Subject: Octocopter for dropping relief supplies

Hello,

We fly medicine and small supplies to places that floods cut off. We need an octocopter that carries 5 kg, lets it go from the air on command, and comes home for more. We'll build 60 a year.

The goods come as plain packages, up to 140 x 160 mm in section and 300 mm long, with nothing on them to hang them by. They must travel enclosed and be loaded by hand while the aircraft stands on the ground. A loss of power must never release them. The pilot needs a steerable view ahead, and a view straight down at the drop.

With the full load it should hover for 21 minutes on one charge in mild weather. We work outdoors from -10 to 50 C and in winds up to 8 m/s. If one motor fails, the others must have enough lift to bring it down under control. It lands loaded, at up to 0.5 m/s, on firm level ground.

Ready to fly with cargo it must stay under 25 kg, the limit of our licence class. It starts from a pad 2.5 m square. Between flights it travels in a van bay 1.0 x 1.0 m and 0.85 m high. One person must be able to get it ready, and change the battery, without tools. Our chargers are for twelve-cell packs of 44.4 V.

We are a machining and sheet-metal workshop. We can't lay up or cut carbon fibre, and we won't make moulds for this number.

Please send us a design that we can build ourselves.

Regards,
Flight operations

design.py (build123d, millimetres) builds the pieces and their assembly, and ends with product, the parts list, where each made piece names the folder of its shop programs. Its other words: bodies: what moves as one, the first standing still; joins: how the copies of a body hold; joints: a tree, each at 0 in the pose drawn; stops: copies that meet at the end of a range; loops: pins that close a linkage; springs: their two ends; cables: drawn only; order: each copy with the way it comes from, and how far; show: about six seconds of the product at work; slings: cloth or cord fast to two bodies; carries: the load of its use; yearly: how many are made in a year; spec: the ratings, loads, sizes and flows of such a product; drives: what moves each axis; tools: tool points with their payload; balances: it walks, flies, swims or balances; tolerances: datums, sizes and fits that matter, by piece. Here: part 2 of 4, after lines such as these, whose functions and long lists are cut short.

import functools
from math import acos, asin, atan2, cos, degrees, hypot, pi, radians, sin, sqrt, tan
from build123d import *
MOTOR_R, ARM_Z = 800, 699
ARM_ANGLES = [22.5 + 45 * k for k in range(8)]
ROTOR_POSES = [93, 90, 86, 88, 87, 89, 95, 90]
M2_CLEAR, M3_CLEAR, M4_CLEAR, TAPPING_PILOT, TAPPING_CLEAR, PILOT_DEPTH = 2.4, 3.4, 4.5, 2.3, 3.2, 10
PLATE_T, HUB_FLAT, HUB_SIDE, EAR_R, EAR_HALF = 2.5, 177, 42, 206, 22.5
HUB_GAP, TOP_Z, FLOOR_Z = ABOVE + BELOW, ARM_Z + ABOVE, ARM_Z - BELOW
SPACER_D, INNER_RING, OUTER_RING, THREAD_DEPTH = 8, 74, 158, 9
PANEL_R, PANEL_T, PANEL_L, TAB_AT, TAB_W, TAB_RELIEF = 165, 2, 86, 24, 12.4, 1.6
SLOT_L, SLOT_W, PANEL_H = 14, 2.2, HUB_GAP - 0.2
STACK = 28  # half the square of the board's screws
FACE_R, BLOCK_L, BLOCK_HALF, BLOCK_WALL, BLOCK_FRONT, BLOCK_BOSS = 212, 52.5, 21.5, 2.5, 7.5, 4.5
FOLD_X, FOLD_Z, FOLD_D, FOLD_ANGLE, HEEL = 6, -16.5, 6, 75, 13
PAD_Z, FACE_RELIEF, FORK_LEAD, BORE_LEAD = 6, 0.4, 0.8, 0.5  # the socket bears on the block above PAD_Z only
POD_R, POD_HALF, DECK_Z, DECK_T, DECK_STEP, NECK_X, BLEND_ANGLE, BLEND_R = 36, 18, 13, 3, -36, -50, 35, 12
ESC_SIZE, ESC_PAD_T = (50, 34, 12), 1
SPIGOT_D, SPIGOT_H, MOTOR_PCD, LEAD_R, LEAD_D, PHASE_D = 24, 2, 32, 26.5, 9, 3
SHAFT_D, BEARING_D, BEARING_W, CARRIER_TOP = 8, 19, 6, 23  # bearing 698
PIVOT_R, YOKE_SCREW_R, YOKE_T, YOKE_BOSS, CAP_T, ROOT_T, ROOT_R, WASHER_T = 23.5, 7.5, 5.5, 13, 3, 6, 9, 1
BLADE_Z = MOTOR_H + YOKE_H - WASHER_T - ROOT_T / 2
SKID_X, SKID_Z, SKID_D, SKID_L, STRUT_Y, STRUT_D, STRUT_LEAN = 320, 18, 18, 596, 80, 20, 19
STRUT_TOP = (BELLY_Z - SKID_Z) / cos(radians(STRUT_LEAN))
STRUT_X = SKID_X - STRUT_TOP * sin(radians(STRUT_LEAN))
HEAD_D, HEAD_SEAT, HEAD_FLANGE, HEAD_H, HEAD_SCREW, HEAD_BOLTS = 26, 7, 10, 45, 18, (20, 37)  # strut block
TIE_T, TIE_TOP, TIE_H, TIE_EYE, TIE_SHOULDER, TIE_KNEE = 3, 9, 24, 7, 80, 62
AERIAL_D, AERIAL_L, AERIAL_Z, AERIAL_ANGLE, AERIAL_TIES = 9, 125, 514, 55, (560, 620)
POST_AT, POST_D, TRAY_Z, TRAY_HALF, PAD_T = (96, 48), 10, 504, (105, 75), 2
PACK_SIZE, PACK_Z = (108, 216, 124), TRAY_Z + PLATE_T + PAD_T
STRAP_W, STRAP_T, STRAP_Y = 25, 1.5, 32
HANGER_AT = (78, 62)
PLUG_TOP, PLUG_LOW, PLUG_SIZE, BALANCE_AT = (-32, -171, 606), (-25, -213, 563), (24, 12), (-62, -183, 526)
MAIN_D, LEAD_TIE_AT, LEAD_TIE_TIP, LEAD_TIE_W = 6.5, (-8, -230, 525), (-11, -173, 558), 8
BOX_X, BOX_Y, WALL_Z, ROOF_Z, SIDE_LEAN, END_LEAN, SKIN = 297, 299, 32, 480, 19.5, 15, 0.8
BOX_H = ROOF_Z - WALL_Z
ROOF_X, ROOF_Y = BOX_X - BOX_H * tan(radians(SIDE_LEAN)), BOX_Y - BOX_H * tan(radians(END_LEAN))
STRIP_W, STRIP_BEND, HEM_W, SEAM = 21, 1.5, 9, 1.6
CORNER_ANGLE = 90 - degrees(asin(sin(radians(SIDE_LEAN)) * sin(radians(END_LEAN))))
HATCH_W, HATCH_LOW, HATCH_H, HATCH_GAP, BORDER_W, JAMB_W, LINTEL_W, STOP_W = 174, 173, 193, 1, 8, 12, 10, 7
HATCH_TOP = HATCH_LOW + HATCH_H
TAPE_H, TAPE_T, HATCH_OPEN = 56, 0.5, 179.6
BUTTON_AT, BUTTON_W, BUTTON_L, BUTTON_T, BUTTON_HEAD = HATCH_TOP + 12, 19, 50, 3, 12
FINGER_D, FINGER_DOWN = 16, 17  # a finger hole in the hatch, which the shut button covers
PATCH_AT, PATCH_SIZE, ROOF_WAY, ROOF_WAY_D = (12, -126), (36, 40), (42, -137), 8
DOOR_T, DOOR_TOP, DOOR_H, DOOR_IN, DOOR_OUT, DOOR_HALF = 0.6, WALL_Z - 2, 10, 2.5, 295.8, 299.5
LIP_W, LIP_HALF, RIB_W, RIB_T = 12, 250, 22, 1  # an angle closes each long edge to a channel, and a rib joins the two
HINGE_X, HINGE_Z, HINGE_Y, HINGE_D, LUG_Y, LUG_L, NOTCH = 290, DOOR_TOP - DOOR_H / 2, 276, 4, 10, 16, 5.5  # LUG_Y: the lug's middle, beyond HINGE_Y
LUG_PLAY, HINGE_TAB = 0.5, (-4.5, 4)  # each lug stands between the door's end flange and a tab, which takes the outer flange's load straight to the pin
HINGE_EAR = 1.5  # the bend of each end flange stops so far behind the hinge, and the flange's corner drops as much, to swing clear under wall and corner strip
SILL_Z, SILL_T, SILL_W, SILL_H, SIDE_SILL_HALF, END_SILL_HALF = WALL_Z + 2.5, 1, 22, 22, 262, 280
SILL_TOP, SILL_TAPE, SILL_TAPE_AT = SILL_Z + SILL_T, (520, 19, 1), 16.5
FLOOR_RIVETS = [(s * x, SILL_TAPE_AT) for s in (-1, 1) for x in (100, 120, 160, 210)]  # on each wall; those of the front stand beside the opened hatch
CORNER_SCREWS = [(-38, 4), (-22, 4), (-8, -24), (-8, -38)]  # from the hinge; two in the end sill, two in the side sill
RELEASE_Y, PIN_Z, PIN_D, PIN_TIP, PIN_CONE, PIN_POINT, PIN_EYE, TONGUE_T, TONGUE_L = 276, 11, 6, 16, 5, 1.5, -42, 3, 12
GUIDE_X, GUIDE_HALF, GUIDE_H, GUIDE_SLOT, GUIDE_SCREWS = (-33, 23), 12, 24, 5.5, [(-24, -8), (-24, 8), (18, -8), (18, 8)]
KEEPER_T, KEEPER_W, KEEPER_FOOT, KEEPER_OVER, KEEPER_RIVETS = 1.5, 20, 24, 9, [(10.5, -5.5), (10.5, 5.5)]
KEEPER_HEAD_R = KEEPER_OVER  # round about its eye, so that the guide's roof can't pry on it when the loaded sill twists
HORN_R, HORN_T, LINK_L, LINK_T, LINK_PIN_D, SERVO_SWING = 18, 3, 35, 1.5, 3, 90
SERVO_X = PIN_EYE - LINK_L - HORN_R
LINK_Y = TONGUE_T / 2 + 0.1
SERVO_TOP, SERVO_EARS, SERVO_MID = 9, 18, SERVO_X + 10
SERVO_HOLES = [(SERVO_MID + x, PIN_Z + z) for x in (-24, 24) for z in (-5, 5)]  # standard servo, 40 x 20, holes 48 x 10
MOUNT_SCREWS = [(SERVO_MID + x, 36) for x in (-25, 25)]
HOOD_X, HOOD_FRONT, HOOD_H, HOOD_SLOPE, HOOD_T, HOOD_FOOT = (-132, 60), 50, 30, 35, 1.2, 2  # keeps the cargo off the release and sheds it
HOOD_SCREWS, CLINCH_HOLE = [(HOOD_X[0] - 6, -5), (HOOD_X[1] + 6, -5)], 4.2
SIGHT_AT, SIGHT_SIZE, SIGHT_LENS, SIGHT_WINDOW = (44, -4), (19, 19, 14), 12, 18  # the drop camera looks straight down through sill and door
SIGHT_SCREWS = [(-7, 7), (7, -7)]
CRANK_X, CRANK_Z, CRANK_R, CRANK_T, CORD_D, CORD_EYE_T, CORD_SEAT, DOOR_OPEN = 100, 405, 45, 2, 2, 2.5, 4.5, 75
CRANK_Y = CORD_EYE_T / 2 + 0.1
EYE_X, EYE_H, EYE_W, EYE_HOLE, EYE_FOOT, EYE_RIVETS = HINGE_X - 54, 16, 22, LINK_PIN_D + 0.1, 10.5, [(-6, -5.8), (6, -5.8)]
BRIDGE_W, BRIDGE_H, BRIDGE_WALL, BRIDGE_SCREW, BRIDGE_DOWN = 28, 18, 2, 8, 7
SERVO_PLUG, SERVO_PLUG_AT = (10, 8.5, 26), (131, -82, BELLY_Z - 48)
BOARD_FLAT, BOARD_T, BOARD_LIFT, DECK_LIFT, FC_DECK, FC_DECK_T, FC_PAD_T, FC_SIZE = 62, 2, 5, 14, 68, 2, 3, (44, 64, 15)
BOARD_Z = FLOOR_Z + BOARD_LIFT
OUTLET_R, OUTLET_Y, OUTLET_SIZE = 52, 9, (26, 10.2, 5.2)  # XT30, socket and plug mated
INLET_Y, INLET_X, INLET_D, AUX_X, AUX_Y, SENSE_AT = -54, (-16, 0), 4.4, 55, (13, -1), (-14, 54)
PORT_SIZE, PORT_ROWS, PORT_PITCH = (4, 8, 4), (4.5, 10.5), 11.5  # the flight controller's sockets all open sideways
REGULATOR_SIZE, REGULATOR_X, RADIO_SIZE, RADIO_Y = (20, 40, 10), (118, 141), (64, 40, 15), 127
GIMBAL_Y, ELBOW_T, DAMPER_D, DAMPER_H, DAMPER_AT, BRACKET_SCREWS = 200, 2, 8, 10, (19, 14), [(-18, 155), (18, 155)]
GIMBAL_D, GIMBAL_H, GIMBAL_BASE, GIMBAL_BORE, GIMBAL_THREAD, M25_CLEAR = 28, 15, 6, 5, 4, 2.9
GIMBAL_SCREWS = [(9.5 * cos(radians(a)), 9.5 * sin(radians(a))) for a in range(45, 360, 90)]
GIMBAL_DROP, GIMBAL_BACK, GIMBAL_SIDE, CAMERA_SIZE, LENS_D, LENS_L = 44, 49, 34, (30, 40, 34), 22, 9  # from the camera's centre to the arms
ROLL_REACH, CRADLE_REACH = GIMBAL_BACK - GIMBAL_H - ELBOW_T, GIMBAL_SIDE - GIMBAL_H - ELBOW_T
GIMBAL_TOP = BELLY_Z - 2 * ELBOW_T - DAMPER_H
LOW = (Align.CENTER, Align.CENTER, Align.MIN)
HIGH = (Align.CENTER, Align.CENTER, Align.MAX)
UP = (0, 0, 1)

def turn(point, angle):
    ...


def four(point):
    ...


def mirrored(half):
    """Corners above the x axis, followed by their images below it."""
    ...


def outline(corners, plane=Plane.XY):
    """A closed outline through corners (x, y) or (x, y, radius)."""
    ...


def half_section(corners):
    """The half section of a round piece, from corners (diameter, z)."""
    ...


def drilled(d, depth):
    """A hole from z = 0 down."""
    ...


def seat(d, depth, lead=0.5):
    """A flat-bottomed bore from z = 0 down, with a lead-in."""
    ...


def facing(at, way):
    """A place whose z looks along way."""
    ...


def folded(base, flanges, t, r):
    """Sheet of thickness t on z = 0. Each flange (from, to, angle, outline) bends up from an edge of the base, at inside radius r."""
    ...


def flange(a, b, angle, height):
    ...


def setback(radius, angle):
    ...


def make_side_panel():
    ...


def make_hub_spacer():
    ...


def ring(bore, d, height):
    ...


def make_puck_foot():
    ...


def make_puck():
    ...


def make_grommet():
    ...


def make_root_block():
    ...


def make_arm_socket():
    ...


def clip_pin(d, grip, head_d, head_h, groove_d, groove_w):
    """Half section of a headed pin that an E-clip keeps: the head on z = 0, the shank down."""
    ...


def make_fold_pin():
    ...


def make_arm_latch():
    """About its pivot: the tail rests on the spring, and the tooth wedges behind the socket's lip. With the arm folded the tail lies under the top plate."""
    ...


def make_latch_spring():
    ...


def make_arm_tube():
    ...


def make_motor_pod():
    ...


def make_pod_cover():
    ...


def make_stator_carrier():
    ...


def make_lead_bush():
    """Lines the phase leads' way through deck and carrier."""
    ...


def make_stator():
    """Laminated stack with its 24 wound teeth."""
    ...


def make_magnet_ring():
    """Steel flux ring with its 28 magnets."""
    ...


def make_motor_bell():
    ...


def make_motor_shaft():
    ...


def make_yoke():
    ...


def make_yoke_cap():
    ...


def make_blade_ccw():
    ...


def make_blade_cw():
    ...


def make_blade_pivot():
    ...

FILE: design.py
def make_strut_tie():
    """Joins a left and a right strut block; y counts from the bottom plate."""
    bolts = [Vector(STRUT_X, 0) + Vector(turn((0, -z), STRUT_LEAN)) for z in HEAD_BOLTS]
    step = bolts[0].Y + 4  # under the strut block's flange
    half = [(TIE_SHOULDER, -TIE_TOP, 4), (TIE_SHOULDER + 4, step, 3), (bolts[0].X, step), (bolts[1].X, bolts[1].Y - TIE_EYE + 1), (TIE_KNEE, -TIE_TOP - TIE_H, 20)]
    with BuildPart() as tie:
        with BuildSketch():
            add(outline([*half, *((-c[0], *c[1:]) for c in half[::-1])]))
            for s in (-1, 1):
                SlotCenterPoint((s * (bolts[0].X + bolts[1].X) / 2, (bolts[0].Y + bolts[1].Y) / 2), (s * bolts[0].X, bolts[0].Y), 2 * TIE_EYE)
                with Locations(*((s * b.X, b.Y) for b in bolts)):
                    Circle(M4_CLEAR / 2, mode=Mode.SUBTRACT)
        extrude(amount=TIE_T)
    return tie.part


def make_aerial():
    with BuildPart() as aerial:
        revolve(half_section([(0, 0), (AERIAL_D, 0, 3), (AERIAL_D, AERIAL_L - 6), (5, AERIAL_L), (0, AERIAL_L)]), Axis.Z)
    return aerial.part


def make_cable_tie():
    """Round the strut at the origin and the aerial on +x."""
    apart = (STRUT_D + AERIAL_D) / 2
    with BuildPart() as tie:
        with BuildSketch():
            for grow, mode in (1, Mode.ADD), (0, Mode.SUBTRACT):
                big, small = (turn((d / 2 + grow, 0), 90 - degrees(asin((STRUT_D - AERIAL_D) / 2 / apart))) for d in (STRUT_D, AERIAL_D))
                with BuildLine():
                    ThreePointArc(big, (-STRUT_D / 2 - grow, 0), (big[0], -big[1]))
                    ThreePointArc((apart + small[0], small[1]), (apart + AERIAL_D / 2 + grow, 0), (apart + small[0], -small[1]))
                    for s in (-1, 1):
                        Line((big[0], s * big[1]), (apart + small[0], s * small[1]))
                make_face(mode=mode)
            with Locations((apart + AERIAL_D / 2 + 2.5, 0)):
                Rectangle(4, 4.5)
        extrude(amount=3.6)
    return tie.part


def make_battery_tray():
    x, y = TRAY_HALF
    tongue = PACK_SIZE[0] / 2
    quarter = [(x, y, 10), (tongue + 10, y, 10), (tongue - 10, PACK_SIZE[1] / 2, 6)]
    with BuildPart() as tray:
        with BuildSketch():
            add(outline(mirrored([*quarter, *((-c[0], *c[1:]) for c in quarter[::-1])])))
            with Locations(*four(POST_AT), *four(HANGER_AT)):
                Circle(M4_CLEAR / 2, mode=Mode.SUBTRACT)
            with Locations(*four((tongue + STRAP_T / 2, STRAP_Y))):
                SlotOverall(STRAP_W + 5, 4, rotation=90, mode=Mode.SUBTRACT)
            with Locations(*four((26, 72)), (-26, 0), (26, 0)):
                Circle(14, mode=Mode.SUBTRACT)
        extrude(amount=PLATE_T)
    return tray.part


def slab(x, y, z, corner):
    with BuildPart() as part:
        with BuildSketch():
            RectangleRounded(x, y, corner)
        extrude(amount=z)
    return part.part


def make_battery_pad():
    return slab(PACK_SIZE[0] - 24, PACK_SIZE[1] - 12, PAD_T, 6)


def case(size, edge):
    """A bought unit in a plain case with round edges."""
    with BuildPart() as unit:
        Box(*size, align=LOW)
        fillet(unit.edges(), edge)
    return unit.part


def make_strap(span, clear):
    """A band along x round tray and pack; it passes over what stands clear above and below them."""
    height = PLATE_T + PAD_T + PACK_SIZE[2] + 2 * clear
    with BuildPart() as strap:
        with BuildSketch(Plane.XZ), Locations((0, height / 2 - clear)):
            RectangleRounded(span + 2 * STRAP_T, height + 2 * STRAP_T, STRAP_T + 1)
            Rectangle(span, height, mode=Mode.SUBTRACT)
        extrude(amount=STRAP_W / 2, both=True)
    return strap.part


PLUG_L = (Vector(PLUG_TOP) - Vector(PLUG_LOW)).length


def make_main_plug():
    """Socket and plug, mated."""
    w, t = PLUG_SIZE[0] / 2, PLUG_SIZE[1] / 2
    with BuildPart() as plug:
        extrude(outline(mirrored([(-w, t, 1), (w - 3, t), (w, t - 3)])), PLUG_L, dir=UP)
        with Locations(*((0, s * t, z) for s in (-1, 1) for z in (10, PLUG_L / 2, PLUG_L - 10))):
            Box(4 * w, 1, 1, mode=Mode.SUBTRACT)
    return plug.part


def make_lead_tie():
    """Drawn tight round the pack's two leads, which lie side by side along x; its tail stands off toward +x."""
    with BuildPart() as tie:
        with BuildSketch():
            SlotCenterToCenter(MAIN_D, MAIN_D + 1.6)
            Rectangle((Vector(LEAD_TIE_TIP) - Vector(LEAD_TIE_AT)).length, 1.2, align=(Align.MIN, Align.CENTER))
            SlotCenterToCenter(MAIN_D, MAIN_D - 0.8, mode=Mode.SUBTRACT)
        extrude(amount=LEAD_TIE_W / 2, both=True)
    return tie.part


# ================================================================ Box


def wall_shape(foot, lean, other_lean):
    """Of a wall that is 2 x foot wide and leans so: the length of its slope, and how much a side draws in along it."""
    return BOX_H / cos(radians(lean)), tan(radians(other_lean)) * cos(radians(lean))


def wall_corners(foot, lean, other_lean, inset, height=None):
    slope, taper = wall_shape(foot, lean, other_lean)
    half, top = foot - inset * hypot(1, taper), height or slope - SEAM
    return [(-half, 0), (half, 0), (half - taper * top, top), (taper * top - half, top)]


END_WALL, SIDE_WALL = (BOX_X, END_LEAN, SIDE_LEAN), (BOX_Y, SIDE_LEAN, END_LEAN)
OPENING = HATCH_W / 2 + HATCH_GAP
LINTEL_Y = HATCH_TOP + HATCH_GAP


def skin(corners):
    with BuildPart() as sheet:
        extrude(outline(corners), SKIN, dir=UP)
    return sheet.part


def riveted(part, face):
    """A wall, tape or sill with the holes of the floor's rivets; face is the place of the wall's outer face."""
    with BuildPart() as holed:
        add(part)
        with Locations(face), Locations(*FLOOR_RIVETS):
            add(drilled(3.1, 5), mode=Mode.SUBTRACT)
    return holed.part


def make_front_wall():
    with BuildPart() as wall:
        with BuildSketch():
            add(outline(wall_corners(*END_WALL, SEAM)))
            with Locations((0, HATCH_LOW + HATCH_H / 2)):
                RectangleRounded(2 * OPENING, HATCH_H + 2 * HATCH_GAP, 1, mode=Mode.SUBTRACT)
            with Locations((0, BUTTON_AT)):
                Circle(M3_CLEAR / 2, mode=Mode.SUBTRACT)
        extrude(amount=SKIN)
    return riveted(wall.part, Pos(0, 0, SKIN))


def make_rear_wall():
    return riveted(skin(wall_corners(*END_WALL, SEAM)), Pos(0, 0, SKIN))


def make_side_wall():
    return riveted(skin(wall_corners(*SIDE_WALL, SEAM)), Pos(0, 0, SKIN))


def make_roof():
    with BuildPart() as roof:
        Box(2 * (ROOF_X - SEAM), 2 * (ROOF_Y - SEAM), SKIN, align=LOW)
        with Locations(*four(HANGER_AT)):
            Hole(M4_CLEAR / 2)
        with Locations(ROOF_WAY):
            Hole(ROOF_WAY_D / 2)
    return roof.part


def make_lead_patch():
    return slab(*PATCH_SIZE, SKIN, 2)


CORNER_EDGE = Vector(-tan(radians(SIDE_LEAN)), tan(radians(END_LEAN)), 1)
CORNER_L, CORNER_RISE = BOX_H * CORNER_EDGE.length - STRIP_W - 4, 6
CORNER_STRIP = ([(0, 0), (0, CORNER_L), (-STRIP_W, CORNER_L + CORNER_RISE), (-STRIP_W, CORNER_RISE)],
                [((0, 0), (0, CORNER_L), CORNER_ANGLE, [(0, 0), (CORNER_L, 0), (CORNER_L + CORNER_RISE, STRIP_W), (CORNER_RISE, STRIP_W)])], SKIN, STRIP_BEND)


def eaves(half, wall):
    """The strip along a roof edge: mitred on the roof, widening down the wall."""
    half, spread = half - SEAM, STRIP_W * wall_shape(*wall)[1]
    base = [(0, -half), (0, half), (-STRIP_W, half - STRIP_W), (-STRIP_W, STRIP_W - half)]
    return base, [(base[0], base[1], 90 - wall[1], [(0, 0), (2 * half, 0), (2 * half + spread, STRIP_W), (-spread, STRIP_W)])], SKIN, STRIP_BEND


END_EAVES, SIDE_EAVES = eaves(ROOF_X, END_WALL), eaves(ROOF_Y, SIDE_WALL)


def make_corner_strip():
    return folded(*CORNER_STRIP)


def make_end_eaves_strip():
    return folded(*END_EAVES)


def make_side_eaves_strip():
    return folded(*SIDE_EAVES)


def make_end_hem_strip():
    return skin(wall_corners(*END_WALL, STRIP_W + SEAM, HEM_W))


def make_side_hem_strip():
    return skin(wall_corners(*SIDE_WALL, STRIP_W + SEAM, HEM_W))


def make_hatch():
    with BuildPart() as hatch:
        add(slab(HATCH_W, HATCH_H, SKIN, 0.5))
        with Locations((0, HATCH_H / 2 - FINGER_DOWN)):
            Hole(FINGER_D / 2)
    return hatch.part


def arch(outer, inner, low, top, bar):
    """Corners of a frame that is open below."""
    return [(-outer, low), (-inner, low), (-inner, top - bar, 1), (inner, top - bar, 1), (inner, low), (outer, low), (outer, top), (-outer, top)]


def make_hatch_border():
    return skin(arch(HATCH_W / 2, HATCH_W / 2 - BORDER_W, HATCH_LOW + TAPE_H / 2, HATCH_TOP, BORDER_W))


def make_hatch_stop():
    """Behind the wall."""
    with BuildPart() as stop:
        add(skin(arch(OPENING + JAMB_W, OPENING - STOP_W, HATCH_LOW + 10, BUTTON_AT + 10, BUTTON_AT + 10 - LINTEL_Y + STOP_W)))
        with Locations((0, BUTTON_AT)):
            Hole(M3_CLEAR / 2)
    return stop.part


def make_jamb_strip():
    return slab(JAMB_W, HATCH_H - 22, SKIN, 0.5)


def make_lintel_strip():
    with BuildPart() as strip:
        with BuildSketch():
            with Locations((0, LINTEL_Y + LINTEL_W / 2)):
                Rectangle(HATCH_W, LINTEL_W)
            with Locations((0, BUTTON_AT)):
                Circle(BUTTON_W / 2 - 1)
                Circle(M3_CLEAR / 2, mode=Mode.SUBTRACT)
        extrude(amount=SKIN)
    return strip.part


def make_hinge_tape():
    return slab(HATCH_W, TAPE_H - HATCH_GAP, TAPE_T, 0.5)


def make_turn_button():
    with BuildPart() as button:
        with BuildSketch():
            with Locations((0, BUTTON_HEAD - BUTTON_L / 2)):
                RectangleRounded(BUTTON_W, BUTTON_L, 6)
            Circle(TAPPING_CLEAR / 2, mode=Mode.SUBTRACT)
        extrude(amount=BUTTON_T)
    return button.part


RAIL_HALF = ROOF_X + SKIN * tan(radians(SIDE_LEAN)) - SKIN / cos(radians(SIDE_LEAN)) - setback(2 * SILL_T, 90 - SIDE_LEAN)
RAIL_SIDE = 11
ROOF_RAIL = (four((RAIL_HALF, RAIL_SIDE)),
             [flange((RAIL_HALF - 2, RAIL_SIDE), (2 - RAIL_HALF, RAIL_SIDE), -90, 14), flange((RAIL_HALF, -RAIL_SIDE), (RAIL_HALF, RAIL_SIDE - 1), SIDE_LEAN - 90, 40),
              flange((-RAIL_HALF, RAIL_SIDE - 1), (-RAIL_HALF, -RAIL_SIDE), SIDE_LEAN - 90, 40)], SILL_T, SILL_T)


BRIDGE_SCREWS = [s * CRANK_X + x for s in (-1, 1) for x in (-BRIDGE_SCREW, BRIDGE_SCREW)]


def make_roof_rail():
    with BuildPart() as rail:
        add(folded(*ROOF_RAIL))
        with Locations((-HANGER_AT[0], 0), (HANGER_AT[0], 0)):
            Hole(M4_CLEAR / 2)
        with Locations(*(facing((x, RAIL_SIDE + 2 * SILL_T, -SILL_T - BRIDGE_DOWN), (0, 1, 0)) for x in BRIDGE_SCREWS)):
            add(drilled(TAPPING_CLEAR, SILL_T), mode=Mode.SUBTRACT)
    return rail.part


# ================================================================ Floor and release


def sill_edge(foot, lean):
    """How far from the centre a sill's bend begins, so that its flange lies on the tape inside the wall."""
    return foot - (SKIN + SILL_TAPE[2]) / cos(radians(lean)) - (SILL_Z - WALL_Z) * tan(radians(lean)) - setback(2 * SILL_T, 90 + lean)


SIDE_EDGE, END_EDGE = sill_edge(BOX_X, SIDE_LEAN), RELEASE_Y - sill_edge(BOX_Y, END_LEAN)
SIDE_SILL = ([(SIDE_EDGE, -SIDE_SILL_HALF), (SIDE_EDGE, SIDE_SILL_HALF), (SIDE_EDGE - 17, SIDE_SILL_HALF), (SIDE_EDGE - 17, -SIDE_SILL_HALF)],
             [flange((SIDE_EDGE, -SIDE_SILL_HALF), (SIDE_EDGE, SIDE_SILL_HALF), 90 + SIDE_LEAN, SILL_H)], SILL_T, SILL_T)
# The end sill lies about the latch pin, with y into the box: a tongue carries guide and servo, a notch lets the keepers up
END_SILL = ([(-END_SILL_HALF, END_EDGE), (END_SILL_HALF, END_EDGE), (END_SILL_HALF, END_EDGE + SILL_W + 2), (40, END_EDGE + SILL_W + 2, 4), (26, 16, 4), (GUIDE_SLOT + 1, 16),
             (GUIDE_SLOT + 1, -GUIDE_HALF, 1), (-GUIDE_SLOT - 1, -GUIDE_HALF, 1), (-GUIDE_SLOT - 1, 16), (-32, 16, 4), (-48, 46, 4), (-116, 46, 4), (-136, END_EDGE + SILL_W + 2, 4), (-END_SILL_HALF, END_EDGE + SILL_W + 2)],
            [flange((-END_SILL_HALF, END_EDGE), (END_SILL_HALF, END_EDGE), 90 + END_LEAN, SILL_H)], SILL_T, SILL_T)


def make_side_sill():
    with BuildPart() as sill:
        add(riveted(folded(*SIDE_SILL), Rot(0, 0, 90) * Pos(0, -BOX_X, WALL_Z - SILL_Z) * Rot(90 - SIDE_LEAN, 0, 0)))
        with Locations(*((HINGE_X + x, s * (HINGE_Y + y), SILL_T) for x, y in CORNER_SCREWS[2:] for s in (-1, 1))):
            add(drilled(TAPPING_CLEAR, SILL_T), mode=Mode.SUBTRACT)
    return sill.part

def make_end_sill():
    corners = [(s * (HINGE_X + x), RELEASE_Y - HINGE_Y - y) for x, y in CORNER_SCREWS[:2] for s in (-1, 1)]
    sight_screws = [(SIGHT_AT[0] + x, SIGHT_AT[1] + y) for x, y in SIGHT_SCREWS]
    with BuildPart() as sill:
        add(riveted(folded(*END_SILL), Pos(0, RELEASE_Y - BOX_Y, WALL_Z - SILL_Z) * Rot(90 - END_LEAN, 0, 0)))
        for places, d in (corners + GUIDE_SCREWS + MOUNT_SCREWS, TAPPING_CLEAR), (HOOD_SCREWS, CLINCH_HOLE), ([SIGHT_AT], SIGHT_LENS + 0.5), (sight_screws, M2_CLEAR):
            with Locations(*((x, y, SILL_T) for x, y in places)):
                add(drilled(d, SILL_T), mode=Mode.SUBTRACT)
    return sill.part


@functools.cache
def make_hinge_block_right():
    """Ties two sills at a corner. Its lug carries the door's hinge pin, and ends flush with the door's underside."""
    inner, top, low = DOOR_TOP - DOOR_T - HINGE_Z - 0.4, SILL_TOP - HINGE_Z, -DOOR_H / 2
    near, far = LUG_Y - LUG_L / 2, LUG_Y + LUG_L / 2
    with BuildPart() as block:
        plan = [(-44, -2, 3), (-14, -2, 4), (-14, -44, 3), (-2, -44, 3), (-2, near), (0, near), (0, far), (-9, far, 3), (-9, 10), (-44, 10, 3)]
        extrude(outline(plan, Plane.XY.offset(top)), 9, dir=UP)
        extrude(outline([(-inner, low, 3), (5, low, 3), (5, 4), (0, top + 9), (-inner, top + 9)], Plane.XZ.offset(-LUG_Y)), LUG_L / 2, both=True)
        with Locations(facing((0, far, 0), (0, 1, 0))):
            add(seat(HINGE_D + 0.2, LUG_L, BORE_LEAD), mode=Mode.SUBTRACT)
        with Locations(*CORNER_SCREWS):
            Hole(TAPPING_PILOT / 2)
    return block.part


def make_hinge_block_left():
    with BuildPart() as block:
        add(make_hinge_block_right())
        mirror(about=Plane.YZ, mode=Mode.REPLACE)
    return block.part


DOOR_A, DOOR_B, DOOR_C, DOOR_LEG = DOOR_IN + 2 * DOOR_T, DOOR_OUT - 2 * DOOR_T, DOOR_HALF - 2 * DOOR_T, DOOR_H - 2 * DOOR_T
LUG_IN = HINGE_Y + LUG_Y - LUG_L / 2
NOTCH_IN, NOTCH_OUT, HINGE_HOLE = LUG_IN - LUG_PLAY - 2 * DOOR_T, LUG_IN + LUG_L + LUG_PLAY, HINGE_D + 0.1
HINGE_DEPTH = DOOR_HALF - NOTCH_IN  # through end flange and tab, in line
DOOR_EAR = HINGE_X + HINGE_EAR
END_BEND, END_FLANGE_L = DOOR_EAR - DOOR_A - 1, DOOR_B - DOOR_A - 1
END_FLANGE = [(0, 0), (END_BEND, 0), (END_FLANGE_L, HINGE_EAR), (END_FLANGE_L, DOOR_LEG), (0, DOOR_LEG)]
DOOR = (mirrored([(DOOR_A, DOOR_C), (DOOR_EAR, DOOR_C), (DOOR_EAR, NOTCH_OUT), (HINGE_X - NOTCH, NOTCH_OUT), (HINGE_X - NOTCH, NOTCH_IN), (DOOR_B, NOTCH_IN)]),
        [*(flange(*((HINGE_X + x, s * NOTCH_IN) for x in HINGE_TAB[::-s]), -90, DOOR_LEG) for s in (-1, 1)),
         ((DOOR_A + 1, -DOOR_C), (DOOR_EAR, -DOOR_C), -90, END_FLANGE), ((DOOR_EAR, DOOR_C), (DOOR_A + 1, DOOR_C), -90, [(END_BEND - u, v) for u, v in END_FLANGE[::-1]]),
         flange((DOOR_A, DOOR_C - 1), (DOOR_A, 1 - DOOR_C), -90, DOOR_LEG), flange((DOOR_B, -NOTCH_IN), (DOOR_B, NOTCH_IN), -90, DOOR_LEG)], DOOR_T, DOOR_T)


RIB_RIVETS = [(EYE_X + x, y) for x, y in EYE_RIVETS]


def make_floor_door():
    with BuildPart() as door:
        add(folded(*DOOR))
        with Locations(*((x, y + s * RELEASE_Y) for x, y in KEEPER_RIVETS for s in (-1, 1)), *RIB_RIVETS):
            Hole(3.1 / 2)
        with Locations((SIGHT_AT[0], SIGHT_AT[1] - RELEASE_Y)):
            Hole(SIGHT_WINDOW / 2)
        with Locations(*(facing((HINGE_X, s * DOOR_HALF, HINGE_Z - DOOR_TOP + DOOR_T), (0, s, 0)) for s in (-1, 1))):
            add(drilled(HINGE_HOLE, HINGE_DEPTH), mode=Mode.SUBTRACT)
    return door.part


RIB_HALF, RIB_LEG, RIB_END = RIB_W / 2 - 2 * RIB_T, DOOR_LEG - 2 * RIB_T - 0.2, DOOR_B - 1
RIB = (mirrored([(DOOR_A + 1, RIB_HALF), (RIB_END, RIB_HALF)]),
       [flange((DOOR_A + 1, -RIB_HALF), (RIB_END, -RIB_HALF), -90, RIB_LEG), flange((RIB_END, RIB_HALF), (DOOR_A + 1, RIB_HALF), -90, RIB_LEG)], RIB_T, RIB_T)


def make_door_rib():
    with BuildPart() as rib:
        add(folded(*RIB))
        with Locations(*RIB_RIVETS):
            Hole(3.1 / 2)
    return rib.part


DOOR_ANGLE = (mirrored([(2 * DOOR_T, LIP_HALF), (LIP_W, LIP_HALF - 2 * LIP_W)]), [flange((2 * DOOR_T, LIP_HALF), (2 * DOOR_T, -LIP_HALF), 90, DOOR_LEG - 2 * DOOR_T - 0.2)], DOOR_T, DOOR_T)


def make_door_angle():
    return folded(*DOOR_ANGLE)


HINGE_HEAD_Y = DOOR_HALF + 0.2
HINGE_GRIP = HINGE_HEAD_Y - NOTCH_IN - DOOR_T + 0.4
HINGE_PIN = clip_pin(HINGE_D - 0.05, HINGE_GRIP, 7, 1, 3.2, 0.65)  # groove for DIN 6799 3.2


def make_hinge_pin():
    with BuildPart() as pin:
        revolve(half_section(HINGE_PIN), Axis.Z)
    return pin.part


KEEPER_EYE, KEEPER_X = SILL_TOP + PIN_Z - DOOR_TOP, DOOR_IN + 2 * KEEPER_T
KEEPER_LEG = KEEPER_EYE + KEEPER_OVER - 2 * KEEPER_T
KEEPER = (mirrored([(KEEPER_X, KEEPER_W / 2), (KEEPER_FOOT, KEEPER_W / 2, 3)]),
          [((KEEPER_X, KEEPER_W / 2), (KEEPER_X, -KEEPER_W / 2), 90, [(0, 0), (KEEPER_W, 0), (KEEPER_W, KEEPER_LEG, KEEPER_HEAD_R), (0, KEEPER_LEG, KEEPER_HEAD_R)])], KEEPER_T, KEEPER_T)


def make_door_keeper():
    with BuildPart() as keeper:
        add(folded(*KEEPER))
        with Locations(*KEEPER_RIVETS):
            Hole(3.1 / 2)
        with Locations(facing((0, 0, KEEPER_EYE), (1, 0, 0))):
            Hole(PIN_D / 2 + 0.25)
    return keeper.part


def make_pin_guide():
    with BuildPart() as guide:
        with Locations((GUIDE_X[0], 0, 0)):
            Box(GUIDE_X[1] - GUIDE_X[0], 2 * GUIDE_HALF, GUIDE_H, align=(Align.MIN, Align.CENTER, Align.MIN))
        Box(2 * GUIDE_SLOT, 2 * GUIDE_HALF, PIN_Z + KEEPER_OVER, align=LOW, mode=Mode.SUBTRACT)
        with Locations(facing((0, 0, PIN_Z), (1, 0, 0))):
            Hole(PIN_D / 2 + 0.05)
        with Locations(*(facing((x, y, 0), (0, 0, -1)) for x, y in GUIDE_SCREWS)):
            add(drilled(TAPPING_PILOT, PILOT_DEPTH), mode=Mode.SUBTRACT)
    return guide.part


LATCH_PIN_END = PIN_EYE - 4
RELEASE_PIN = [(0, PIN_TIP), (PIN_POINT, PIN_TIP), (PIN_D - 0.05, PIN_TIP - PIN_CONE), (PIN_D - 0.05, LATCH_PIN_END), (0, LATCH_PIN_END)]


def make_release_pin():
    with BuildPart() as pin:
        revolve(half_section(RELEASE_PIN), Axis.Z)
        with Locations(*((0, s * (TONGUE_T + PIN_D) / 2, PIN_EYE) for s in (-1, 1))):
            Box(2 * PIN_D, PIN_D, TONGUE_L, mode=Mode.SUBTRACT)
        with Locations(facing((0, 0, PIN_EYE), (0, 1, 0))):
            Hole(LINK_PIN_D / 2)
    return pin.part


def make_release_link():
    with BuildPart() as link:
        with BuildSketch():
            SlotCenterToCenter(LINK_L, 8)
            with GridLocations(LINK_L, 0, 2, 1):
                Circle(LINK_PIN_D / 2 + 0.1, mode=Mode.SUBTRACT)
        extrude(amount=LINK_T)
    return link.part


LINK_GRIP = TONGUE_T + LINK_T + 0.2
LINK_PIN = clip_pin(LINK_PIN_D - 0.05, LINK_GRIP, 5, 1, 2.3, 0.65)  # groove for DIN 6799 2.3


def make_link_pin():
    with BuildPart() as pin:
        revolve(half_section(LINK_PIN), Axis.Z)
    return pin.part


def make_servo_case():
    with BuildPart() as servo:
        with BuildSketch(Plane.XZ.offset(-SERVO_TOP)), Locations((SERVO_MID, PIN_Z)):
            RectangleRounded(40, 20, 1.5)
        extrude(amount=-37)
        with BuildSketch(Plane.XZ.offset(-SERVO_EARS)):
            with Locations((SERVO_MID, PIN_Z)):
                RectangleRounded(54, 19, 2)
            with Locations(*SERVO_HOLES):
                Circle(TAPPING_CLEAR / 2, mode=Mode.SUBTRACT)
        extrude(amount=-2.5)
        with Locations(facing((SERVO_X, SERVO_TOP, PIN_Z), (0, -1, 0))):
            add(drilled(6, 8), mode=Mode.SUBTRACT)
    return servo.part


HORN_Y = LINK_Y + LINK_T + 0.1


def servo_output(reach, face, t):
    """The 25-tooth output shaft with an arm along x, t thick from y = face."""
    with BuildPart() as horn:
        with BuildSketch(Plane.XZ.offset(-face)):
            with Locations((SERVO_X + reach / 2, PIN_Z)):
                SlotCenterToCenter(reach, 9)
            with Locations((SERVO_X + reach, PIN_Z)):
                Circle(LINK_PIN_D / 2, mode=Mode.SUBTRACT)
        extrude(amount=-t)
        with Locations(facing((SERVO_X, face + t, PIN_Z), (0, -1, 0))):
            add(drilled(5.9, SERVO_TOP + 8 - face - t))
    return horn.part


def make_servo_mount():
    with BuildPart() as mount:
        with BuildSketch(Plane.XZ.offset(-SERVO_EARS - 2.5)), Locations((SERVO_MID, 0)):
            Rectangle(60, 2 * PIN_Z + 3, align=(Align.CENTER, Align.MIN))
            Rectangle(40.6, 2 * PIN_Z, align=(Align.CENTER, Align.MIN), mode=Mode.SUBTRACT)
        extrude(amount=-21)
        with Locations(*(facing((x, SERVO_EARS + 2.5, z), (0, -1, 0)) for x, z in SERVO_HOLES), *(facing((x, y, 0), (0, 0, -1)) for x, y in MOUNT_SCREWS)):
            add(drilled(TAPPING_PILOT, PILOT_DEPTH), mode=Mode.SUBTRACT)
    return mount.part


def hood_section(inset):
    """In y and z: an upright front, a top that slopes up to the wall, and a back edge along the sill's flange."""
    lean, slope, back = tan(radians(END_LEAN)), tan(radians(HOOD_SLOPE)), END_EDGE - 0.5
    front, eaves_z = HOOD_FRONT - inset, HOOD_H - inset * tan(radians(45 - HOOD_SLOPE / 2))
    ridge = (eaves_z + (front - back) * slope) / (1 + lean * slope)
    return [(back, 0), (front, 0), (front, eaves_z, 6 - inset), (back + ridge * lean, ridge)]


def make_release_hood():
    length = HOOD_X[1] - HOOD_X[0]
    with BuildPart() as hood:
        extrude(outline(hood_section(0), Plane.YZ.offset(HOOD_X[0])), length, dir=(1, 0, 0))
        with BuildSketch(), Locations(*HOOD_SCREWS):
            RectangleRounded(14, 10, 1)
            Circle(M3_CLEAR / 2, mode=Mode.SUBTRACT)
        extrude(amount=HOOD_FOOT)
        extrude(outline(hood_section(HOOD_T), Plane.YZ.offset(HOOD_X[0] + HOOD_T)), length - 2 * HOOD_T, dir=(1, 0, 0), mode=Mode.SUBTRACT)
        # A way for the leads in each end
        extrude(outline([(1, 0), (9, 0), (9, 8, 3), (1, 8, 3)], Plane.YZ), length, both=True, mode=Mode.SUBTRACT)
    return hood.part


def make_drop_camera():
    """Its face lies on z = 0, and its lens looks down."""
    with BuildPart() as camera:
        add(slab(*SIGHT_SIZE, 1.5))
        Cylinder(SIGHT_LENS / 2, 3, align=HIGH)
        with Locations(facing((0, 0, -3), (0, 0, -1))):
            add(seat(SIGHT_LENS - 5, 1), mode=Mode.SUBTRACT)
        with Locations(*(facing((x, y, 0), (0, 0, -1)) for x, y in SIGHT_SCREWS)):
            add(drilled(2, 4), mode=Mode.SUBTRACT)
    return camera.part


# ================================================================ Door drive


def door_eye(opened):
    """In x and z, from the crank's axis: the cord's pin on a door that is opened so far."""
    return Vector(HINGE_X - CRANK_X, HINGE_Z - CRANK_Z) + Vector(turn((EYE_X - HINGE_X, DOOR_TOP + EYE_H - HINGE_Z), opened))


# The fallen door hangs on the cord with the crank at dead centre, so its jerk doesn't turn the gears. The cord takes that with 100 N and 6 mm of stretch
CORD_L = door_eye(DOOR_OPEN).length - CRANK_R


def crank_angle(opened):
    """At which the crank holds a door that is opened so far."""
    eye = door_eye(opened)
    return degrees(atan2(eye.Y, eye.X) + acos(min(1, (eye.length**2 + CRANK_R**2 - CORD_L**2) / (2 * eye.length * CRANK_R))))


# The door's weight and a wind of 8 m/s ask 1.7 N m at the hinge: 36 N in the cord, and 1.3 N m of the servo at most.
# The crank is up some 60 degrees short of its other dead centre, which leaves 19 mm to take up the cord's stretch and creep
CRANK_SHUT, CRANK_SWING = crank_angle(0), crank_angle(0) - crank_angle(DOOR_OPEN)
EYE_EDGE, EYE_LEG = CRANK_Y - CRANK_T, EYE_H + 6 - 2 * CRANK_T
DOOR_HORN = ([(EYE_W / 2, EYE_EDGE), (-EYE_W / 2, EYE_EDGE), (-EYE_W / 2, -EYE_FOOT, 3), (EYE_W / 2, -EYE_FOOT, 3)],
             [((EYE_W / 2, EYE_EDGE), (-EYE_W / 2, EYE_EDGE), 90, [(0, 0), (EYE_W, 0), (EYE_W, EYE_LEG, 8), (0, EYE_LEG, 8)])], CRANK_T, CRANK_T)


def make_door_horn():
    with BuildPart() as horn:
        add(folded(*DOOR_HORN))
        with Locations(*EYE_RIVETS):
            Hole(3.1 / 2)
        with Locations(facing((0, 0, EYE_H), (0, 1, 0))):
            Hole(EYE_HOLE / 2)
    return horn.part


def make_door_cord():
    """From the door's pin at the origin along x, with an eye at each end."""
    with BuildPart() as cord:
        with Locations((0, 0), (CORD_L, 0)):
            Cylinder(CORD_SEAT / 2 + CORD_D, CORD_EYE_T)
        fillet(cord.edges().filter_by(GeomType.CIRCLE), 0.2)
        with Locations((CORD_L / 2, 0)):
            Cylinder(CORD_D / 2, CORD_L, rotation=(0, 90, 0))
        with Locations((0, 0), (CORD_L, 0)):
            Hole(CORD_SEAT / 2)
    return cord.part


CORD_GRIP = 2 * CRANK_Y + CRANK_T + 0.1
CORD_PIN = clip_pin(LINK_PIN_D - 0.05, CORD_GRIP, 8, 1, 2.3, 0.65)  # groove for DIN 6799 2.3
CORD_PIN[4:5] = [(CORD_SEAT, 0), (CORD_SEAT, -2 * CRANK_Y), (LINK_PIN_D - 0.05, -2 * CRANK_Y)]  # the cord's eye lies on a shoulder under the head


def make_cord_pin():
    with BuildPart() as pin:
        revolve(half_section(CORD_PIN), Axis.Z)
    return pin.part


RAIL_UNDER, BRIDGE_HALF = ROOF_Z - SKIN - SILL_T, HANGER_AT[1] + RAIL_SIDE + SILL_T
BRIDGE_SCREW_Z = RAIL_UNDER - SILL_T - BRIDGE_DOWN
CRANK_HOLES = [(SERVO_X - x, z - PIN_Z) for x, z in SERVO_HOLES]  # from the crank's axis; the servo's long end points away from the wall


def make_servo_bridge():
    """About the crank's axis: a trough between the flanges of the two roof rails, and under it the frame of a door servo."""
    top, middle = RAIL_UNDER - SILL_T - CRANK_Z, SERVO_X - SERVO_MID
    under, side = top - BRIDGE_H, BRIDGE_W / 2
    with BuildPart() as bridge:
        with Locations((0, 0, top)):
            Box(BRIDGE_W, 2 * BRIDGE_HALF, BRIDGE_H, align=HIGH)
            Box(BRIDGE_W - 2 * BRIDGE_WALL, 2 * (BRIDGE_HALF - PILOT_DEPTH - 1), BRIDGE_H - BRIDGE_WALL, align=HIGH, mode=Mode.SUBTRACT)
        with BuildSketch(Plane.XZ.offset(-SERVO_EARS - 2.5)):
            Polygon((middle - 30, -14), (middle + 30, -14), (middle + 30, 14), (side, under), (-side, under), (middle - 30, 14), align=None)
            Polygon((middle - 19, 17), (middle + 23, 17), (side - 6, under - 5), (4 - side, under - 5), align=None, mode=Mode.SUBTRACT)
            with Locations((middle, 0)):
                Rectangle(40.6, 20.6, mode=Mode.SUBTRACT)
            with Locations(*CRANK_HOLES):
                Circle(TAPPING_PILOT / 2, mode=Mode.SUBTRACT)
        extrude(amount=-PILOT_DEPTH)
        with Locations(*(facing((x, s * BRIDGE_HALF, BRIDGE_SCREW_Z - CRANK_Z), (0, s, 0)) for x in (-BRIDGE_SCREW, BRIDGE_SCREW) for s in (-1, 1))):
            add(drilled(TAPPING_PILOT, PILOT_DEPTH + 1), mode=Mode.SUBTRACT)
    return bridge.part


# ================================================================ Electronics

BOARD_CORNERS = [turn((BOARD_FLAT, BOARD_FLAT * tan(radians(22.5))), a) for a in range(0, 360, 45)]
# Each diagonal edge of the board carries the sockets of the two arms beside it
OUTLETS = [(a + 22.5 * (-1) ** k, -OUTLET_Y * (-1) ** k) for k, a in enumerate(ARM_ANGLES)]


def make_power_board():
    with BuildPart() as board:
        extrude(outline(BOARD_CORNERS), BOARD_T, dir=UP)
        with Locations(*four((STACK, STACK))):
            Hole(3.2 / 2)
        with Locations(*((x, INLET_Y) for x in INLET_X)):
            Hole(INLET_D / 2)
        with Locations(*(turn((OUTLET_R + 2, y + side), a) for a, y in OUTLETS for side in (-2.5, 2.5))):
            Hole(1.9 / 2)
    return board.part


def make_controller_deck():
    with BuildPart() as deck:
        add(slab(FC_DECK, FC_DECK, FC_DECK_T, 6))
        with Locations(*four((STACK, STACK))):
            Hole(M3_CLEAR / 2)
    return deck.part


def make_damping_pad():
    return slab(FC_SIZE[0] - 4, FC_SIZE[1] - 4, FC_PAD_T, 3)


def make_thermal_pad():
    return slab(ESC_SIZE[0] - 4, ESC_SIZE[1] - 4, ESC_PAD_T, 2)


def make_arm_plug():
    with BuildPart() as plug:
        Box(*OUTLET_SIZE, align=(Align.MIN, Align.CENTER, Align.MIN))
        chamfer(plug.edges().filter_by(Axis.X).group_by(Axis.Y)[-1], 1.5)
    return plug.part


def make_regulator():
    """A potted module under a ribbed lid."""
    with BuildPart() as regulator:
        add(case(REGULATOR_SIZE, 1.5))
        with Locations((0, 0, REGULATOR_SIZE[2])), GridLocations(13, 0, 2, 1):
            Box(2, REGULATOR_SIZE[1], 3, mode=Mode.SUBTRACT)
    return regulator.part


def make_radio():
    """A finned case with two aerial sockets."""
    with BuildPart() as radio:
        add(case(RADIO_SIZE, 2))
        with Locations((0, 0, RADIO_SIZE[2])):
            with GridLocations(4, 0, 9, 1):
                Box(2, 18, 6, mode=Mode.SUBTRACT)
            with Locations((-14, 14), (14, 14)):
                Cylinder(3.2, 3, align=LOW)
    return radio.part


def port(face, column, row):
    """The mouth of a socket, with x looking out of the flight controller's face that lies so many degrees from +x."""
    return Rot(0, 0, face) * Pos(FC_SIZE[face // 90 % 2] / 2, column * PORT_PITCH, PORT_ROWS[row])


def make_flight_controller():
    """A closed lid, and two rows of latching sockets round the sides."""
    columns = {0: range(-2, 3), 90: range(-1, 2)}
    with BuildPart() as controller:
        add(case(FC_SIZE, 2))
        with Locations(*(port(face, column, row) for face in range(0, 360, 90) for column in columns[face % 180] for row in range(2))):
            Box(*PORT_SIZE, align=(Align.MAX, Align.CENTER, Align.CENTER), mode=Mode.SUBTRACT)
    return controller.part


# ================================================================ Camera gimbal


def make_gimbal_bracket():
    front, rear = GIMBAL_Y + DAMPER_AT[1] + 6, BRACKET_SCREWS[0][1] - 12
    with BuildPart() as bracket:
        with BuildSketch():
            with Locations((0, (front + rear) / 2)):
                RectangleRounded(2 * DAMPER_AT[0] + 12, front - rear, 6)
            with Locations(*BRACKET_SCREWS, *((x, GIMBAL_Y + y) for x, y in four(DAMPER_AT))):
                Circle(M3_CLEAR / 2, mode=Mode.SUBTRACT)
            with Locations((0, OUTER_RING), (0, GIMBAL_Y)):
                Circle(7, mode=Mode.SUBTRACT)
        extrude(amount=ELBOW_T)
    return bracket.part


def make_gimbal_plate():
    with BuildPart() as plate:
        add(slab(2 * DAMPER_AT[0] + 12, 2 * DAMPER_AT[1] + 12, ELBOW_T, 6))
        for places, d in (four(DAMPER_AT), M3_CLEAR), (GIMBAL_SCREWS, M25_CLEAR):
            with Locations(*places):
                Hole(d / 2)
    return plate.part


def make_gimbal_damper():
    with BuildPart() as damper:
        revolve(half_section([(0, 0), (DAMPER_D, 0), (DAMPER_D, 2), (DAMPER_D - 2, DAMPER_H / 2, 4), (DAMPER_D, DAMPER_H - 2), (DAMPER_D, DAMPER_H), (0, DAMPER_H)]), Axis.Z)
        with Locations(Pos(0, 0, DAMPER_H), Rot(180, 0, 0)):
            add(drilled(3, 4), mode=Mode.SUBTRACT)
    return damper.part


def gimbal_face(part, end):
    """A unit with the four threads of a gimbal motor's face."""
    with BuildPart() as unit:
        add(part)
        with Locations(end), Locations(*GIMBAL_SCREWS):
            add(drilled(2.5, GIMBAL_THREAD), mode=Mode.SUBTRACT)
    return unit.part


def make_gimbal_motor_case():
    with BuildPart() as base:
        revolve(half_section([(GIMBAL_BORE, 0), (GIMBAL_D - 1, 0), (GIMBAL_D, 0.5), (GIMBAL_D, GIMBAL_BASE), (14, GIMBAL_BASE), (14, 10), (GIMBAL_BORE, 10)]), Axis.Z)
    return gimbal_face(base.part, Rot(180, 0, 0))


def make_gimbal_motor_rotor():
    skirt = GIMBAL_BASE + 0.3
    with BuildPart() as rotor:
        revolve(half_section([(GIMBAL_BORE, 10.05), (14.1, 10.05), (14.1, skirt), (GIMBAL_D, skirt), (GIMBAL_D, GIMBAL_H - 1), (GIMBAL_D - 2, GIMBAL_H), (GIMBAL_BORE, GIMBAL_H)]), Axis.Z)
    return gimbal_face(rotor.part, Pos(0, 0, GIMBAL_H))


def make_camera():
    with BuildPart() as camera:
        add(case(CAMERA_SIZE, 3))
        with Locations(facing((0, CAMERA_SIZE[1] / 2, CAMERA_SIZE[2] / 2), (0, 1, 0))):
            Cylinder(LENS_D / 2, LENS_L, align=LOW)
            with Locations((0, 0, LENS_L)):
                add(seat(LENS_D - 6, 2, 1.5), mode=Mode.SUBTRACT)
    return gimbal_face(camera.part, Rot(180, 0, 0))


def elbow_sheet(first, second):
    """An arm of two round-ended legs, whose motor faces lie first and second from the inner corner."""
    half, r = GIMBAL_D / 2, GIMBAL_D / 2 - 1
    top = second - ELBOW_T + half
    return mirrored([(0, half), (first - ELBOW_T + half, half, r)]), [((0, half), (0, -half), 90, [(0, 0), (GIMBAL_D, 0), (GIMBAL_D, top, r), (0, top, r)])], ELBOW_T, ELBOW_T


ELBOW_HOLES = [((0, 0), GIMBAL_BORE), *((p, M25_CLEAR) for p in GIMBAL_SCREWS)]
YAW_ARM, ROLL_ARM, CRADLE = (GIMBAL_BACK, GIMBAL_DROP), (GIMBAL_SIDE, ROLL_REACH), (CAMERA_SIZE[2] / 2, CRADLE_REACH)


def elbow(first, second):
    with BuildPart() as arm:
        add(folded(*elbow_sheet(first, second)))
        for p, d in ELBOW_HOLES:
            with Locations(Pos(first - ELBOW_T, 0, ELBOW_T), facing((-ELBOW_T, 0, ELBOW_T + second), (1, 0, 0))), Locations(p):
                add(drilled(d, ELBOW_T), mode=Mode.SUBTRACT)
    return arm.part


def make_yaw_arm():
    return elbow(*YAW_ARM)


def make_roll_arm():
    return elbow(*ROLL_ARM)


def make_camera_cradle():
    return elbow(*CRADLE)


# ================================================================ Standard parts


def socket_screw(d, length, head):
    with BuildPart() as screw:
        revolve(half_section([(0, -length), (0.77 * d, -length), (d, 0.12 * d - length), (d, 0), *head, (0, head[-1][1])]), Axis.Z)
        with BuildSketch(Plane.XY.offset(head[-1][1])):
            RegularPolygon(0.32 * d, 6, major_radius=False)
        extrude(amount=-0.4 * d, mode=Mode.SUBTRACT)
    return screw.part


def cap_screw(d, length):
    """ISO 4762."""
    head = {2: 3.8, 3: 5.5, 4: 7}[d]
    return socket_screw(d, length, [(head, 0), (head, 0.9 * d), (0.9 * head, d)])


def button_screw(d, length):
    """ISO 7380."""
    return socket_screw(d, length, [(1.9 * d, 0), (1.9 * d, 0.08 * d), (1.72 * d, 0.22 * d), (0.78 * d, 0.55 * d)])


def tapping_screw(length):
    with BuildPart() as screw:
        revolve(half_section([(0, -length), (0.6, -length), (2.9, 2.3 - length), (2.9, 0), (5.5, 0), (5.5, 1.4), (3.6, 2.4), (0, 2.4)]), Axis.Z)
    return screw.part


def clinch_nut():
    """M3, for sheet of 1 mm."""
    with BuildPart() as nut:
        revolve(half_section([(3, -0.9), (CLINCH_HOLE, -0.9), (CLINCH_HOLE, 0), (6.3, 0), (6.3, 1.5), (3, 1.5)]), Axis.Z)
    return nut.part


def lock_nut(d):
    """ISO 10511."""
    flats = 1.5 * d + 1
    with BuildPart() as nut:
        with BuildSketch():
            RegularPolygon(flats / 2, 6, major_radius=False)
        extrude(amount=0.8 * d)
        Cylinder(0.45 * flats, d + 1, align=LOW)
        Hole(d / 2)
    return nut.part


def e_clip(groove, d, t):
    """DIN 6799."""
    with BuildPart() as clip:
        add(ring(groove, d, t))
        Box(d, 0.8 * groove, 2 * t, align=(Align.MIN, Align.CENTER, Align.CENTER), mode=Mode.SUBTRACT)
    return clip.part


def coiled_pin(d, length):
    """ISO 8750. It is rolled 0.15 to 0.35 over its hole and springs in; drawn part of the way"""
    with BuildPart() as pin:
        Cylinder((d + 0.055) / 2, length, align=LOW)
        chamfer(pin.edges().filter_by(GeomType.CIRCLE), 0.1 * d)
        Hole(0.3 * d)
    return pin.part


def rivet(d, grip):
    with BuildPart() as part:
        head = [(1.75 * d, 0), (1.3 * d, 0.4 * d), (0.1 * d, 0.6 * d), (0, 0.6 * d)]
        revolve(half_section([(d, 0), *head, *((c[0], -grip - c[1]) for c in head[::-1]), (d, -grip)]), Axis.Z)
    return part.part


def make_arming_switch():
    with BuildPart() as switch:
        revolve(half_section([(0, -10), (9.5, -10), (9.5, 0), (7, 0), (7, 6), (4, 6), (4, 10), (0, 10)]), Axis.Z)
        Box(6, 0.6, 15, align=HIGH)
    return switch.part


def make_switch_nut():
    with BuildPart() as nut:
        with BuildSketch():
            RegularPolygon(5, 6, major_radius=False)
        extrude(amount=2)
        Hole(7 / 2)
    return nut.part


def make_status_led():
    with BuildPart() as led:
        revolve(half_section([(0, 0), (5.8, 0), (5.8, 1), (5, 1), (5, 8.6, 2.4), (0, 8.6)]), Axis.Z)
        Box(3, 0.5, 4, align=HIGH)
    return led.part


# ================================================================ Places

FLIP, TO_X, TO_Y, FROM_X, FROM_Y = Rot(180, 0, 0), Rot(0, 90, 0), Rot(-90, 0, 0), Rot(0, -90, 0), Rot(90, 0, 0)  # z turned to -z, +x, +y, -x, -y
HALVES = [Rot(0, 0, 0), Rot(0, 0, 180)]
ARMS = [Pos(0, 0, ARM_Z) * Rot(0, 0, a) for a in ARM_ANGLES]
ROOTS = [arm * Pos(FACE_R, 0, 0) for arm in ARMS]
PODS = [arm * Pos(MOTOR_R, 0, 0) for arm in ARMS]
MOTORS = [pod * Pos(0, 0, DECK_Z) for pod in PODS]
ROTORS = [motor * Rot(0, 0, a) for motor, a in zip(MOTORS, ROTOR_POSES)]
BLADES = [[rotor * half * Pos(PIVOT_R, 0, BLADE_Z) for half in HALVES] for rotor in ROTORS]
BEARING_ZS = (-SPIGOT_H, CARRIER_TOP - BEARING_W)
PANELS = [Rot(0, 0, a) * Pos(0, PANEL_T / 2 - PANEL_R, FLOOR_Z + PANEL_H / 2) * FROM_Y for a in range(0, 360, 45)]
SKIDS = [half * Pos(SKID_X, 0, SKID_Z) * Rot(0, -STRUT_LEAN, 0) for half in HALVES]
STRUTS = [skid * Pos(0, s * STRUT_Y, 0) for skid in SKIDS for s in (-1, 1)]  # front right, rear right, rear left, front left
HEADS = [(strut * Pos(0, 0, STRUT_TOP), s) for strut, s in zip(STRUTS, (-1, 1, -1, 1))]
AERIALS = [STRUTS[0] * Rot(0, 0, AERIAL_ANGLE), STRUTS[3] * Rot(0, 0, -AERIAL_ANGLE)]
AERIAL_X = (STRUT_D + AERIAL_D) / 2
END_FACES = [half * Pos(0, -BOX_Y, WALL_Z) * Rot(90 - END_LEAN, 0, 0) for half in HALVES]
SIDE_FACES = [half * Rot(0, 0, 90) * Pos(0, -BOX_X, WALL_Z) * Rot(90 - SIDE_LEAN, 0, 0) for half in HALVES]
FRONT, BEHIND = END_FACES[0], Pos(0, 0, -SKIN)
RELEASES = [half * Pos(0, -RELEASE_Y, SILL_TOP) for half in HALVES]
PLUG = Plane(PLUG_LOW, Vector(0, 1, 0).cross(Vector(PLUG_TOP) - Vector(PLUG_LOW)), Vector(PLUG_TOP) - Vector(PLUG_LOW)).location


def point(place, x=0, y=0, z=0):
    return [round(v, 3) for v in (place * Pos(x, y, z)).position]


def way(place, x=0, y=0, z=0):
    return [round(v, 5) for v in (place * Pos(x, y, z)).position - place.position]


def corner_place(side, face):
    """Of the corner strip at the front, on that side, whose first leg lies on that face."""
    along, inward = Vector(side * CORNER_EDGE.X, CORNER_EDGE.Y, CORNER_EDGE.Z), (face * Pos(0, 0, -1)).position - face.position
    return Plane((side * BOX_X, -BOX_Y, WALL_Z), along.cross(inward), inward).location * Pos(-setback(STRIP_BEND, CORNER_ANGLE), 0, -SKIN)


CORNERS = [half * corner_place(side, face) for half in HALVES for side, face in ((1, SIDE_FACES[0]), (-1, FRONT))]

EAVES = [[half * Rot(0, 0, a) * Pos(reach - setback(STRIP_BEND, 90 - lean), 0, ROOF_Z + SKIN) * FLIP for half in HALVES] for a, reach, lean in ((-90, ROOF_Y, END_LEAN), (0, ROOF_X, SIDE_LEAN))]
HINGES = [[half * Pos(s * HINGE_X, HINGE_Y, HINGE_Z) for half in HALVES] for s in (1, -1)]  # rear right and front left; rear left and front right
HINGE_PINS = [half * Plane((HINGE_X, s * HINGE_HEAD_Y, HINGE_Z), UP, (0, s, 0)).location for half in HALVES for s in (-1, 1)]
KEEPERS = [half * Pos(0, s * RELEASE_Y, DOOR_TOP) for half in HALVES for s in (-1, 1)]
EYES = [half * Pos(EYE_X, 0, DOOR_TOP) for half in HALVES]
BRIDGES = [half * Pos(CRANK_X, 0, CRANK_Z) for half in HALVES]
DOOR_SERVOS, CRANKS = ([bridge * Rot(0, a, 0) * Pos(-SERVO_X, 0, -PIN_Z) for bridge in BRIDGES] for a in (180, -CRANK_SHUT))
CORD_WAY = Vector(turn((CRANK_R, 0), CRANK_SHUT)) - door_eye(0)
CORDS = [eye * Pos(0, 0, EYE_H) * Rot(0, -degrees(atan2(CORD_WAY.Y, CORD_WAY.X)), 0) for eye in EYES]  # x runs from the door's pin up
CORD_PINS = [cord * Pos(x, -CRANK_Y, 0) * FROM_Y for cord in CORDS for x in (0, CORD_L)]
SIGHT, SERVO_PLUG_PLACE = RELEASES[0] * Pos(*SIGHT_AT), Pos(SERVO_PLUG_AT)
TIE_TAIL = Vector(LEAD_TIE_TIP) - Vector(LEAD_TIE_AT)
LEAD_TIE = Plane(LEAD_TIE_AT, TIE_TAIL, TIE_TAIL.cross(Vector(1, 0, 0)).cross(TIE_TAIL)).location
LINK_PINS = [release * Pos(x, y, PIN_Z) * FROM_Y * Rot(0, 0, -90) for release in RELEASES for x, y in ((PIN_EYE, -TONGUE_T / 2), (SERVO_X + HORN_R, LINK_Y))]
FOLD_PINS = [root * Pos(FOLD_X, BLOCK_HALF, FOLD_Z) * TO_Y for root in ROOTS]
OUTLET_PLACES = [Rot(0, 0, a) * Pos(OUTLET_R, y, BOARD_Z + BOARD_T) for a, y in OUTLETS]
REGULATORS = [Pos(s * x, 0, FLOOR_Z) for s in (-1, 1) for x in REGULATOR_X]  # 5 V, 5 V, 6 V, 12 V
GIMBAL = Pos(0, GIMBAL_Y, GIMBAL_TOP - GIMBAL_H - ELBOW_T - GIMBAL_DROP)
GIMBAL_MOTORS = [Pos(0, GIMBAL_Y, GIMBAL_TOP) * FLIP, GIMBAL * Pos(0, -GIMBAL_BACK, 0) * TO_Y, GIMBAL * Pos(GIMBAL_SIDE, 0, 0) * FROM_X]  # yaw, roll, pitch
ELBOWS = [GIMBAL * Plane(corner, first, second).location * Pos(ELBOW_T, 0, -ELBOW_T) for corner, first, second in [
    ((0, -GIMBAL_BACK, GIMBAL_DROP), (0, 1, 0), (0, 0, -1)), ((GIMBAL_SIDE, -ROLL_REACH, 0), (-1, 0, 0), (0, 1, 0)), ((CRADLE_REACH, 0, -CAMERA_SIZE[2] / 2), UP, (-1, 0, 0))]]
CAMERA = GIMBAL * Pos(0, 0, -CAMERA_SIZE[2] / 2)
GIMBAL_FACES = [*(face for motor in GIMBAL_MOTORS for face in (motor * FLIP, motor * Pos(0, 0, GIMBAL_H))), CAMERA * FLIP]  # from the top down, four screws in each
DAMPERS = [Pos(x, GIMBAL_Y + y, GIMBAL_TOP + ELBOW_T) for x, y in four(DAMPER_AT)]
BUTTON, BALANCE = FRONT * Pos(0, BUTTON_AT, 0), Pos(BALANCE_AT) * Rot(-40, 0, -20)

if __name__ == "__main__":
    hub_spacer, side_panel, puck, puck_foot, grommet = make_hub_spacer(), make_side_panel(), make_puck(), make_puck_foot(), make_grommet()
    block, socket, fold_pin, latch, spring, arm_tube = make_root_block(), make_arm_socket(), make_fold_pin(), make_arm_latch(), make_latch_spring(), make_arm_tube()
    pod, cover, thermal_pad, esc, arm_plug = make_motor_pod(), make_pod_cover(), make_thermal_pad(), case(ESC_SIZE, 1.5), make_arm_plug()
    carrier, stator, magnets, bell, shaft = make_stator_carrier(), make_stator(), make_magnet_ring(), make_motor_bell(), make_motor_shaft()
    inner_ring, outer_ring, lead_bush = ring(SHAFT_D, 11.5, BEARING_W), ring(11.6, BEARING_D, BEARING_W), make_lead_bush()
    yoke, yoke_cap, blade_cw, blade_ccw, pivot, washer = make_yoke(), make_yoke_cap(), make_blade_cw(), make_blade_ccw(), make_blade_pivot(), ring(5.3, 10, WASHER_T)
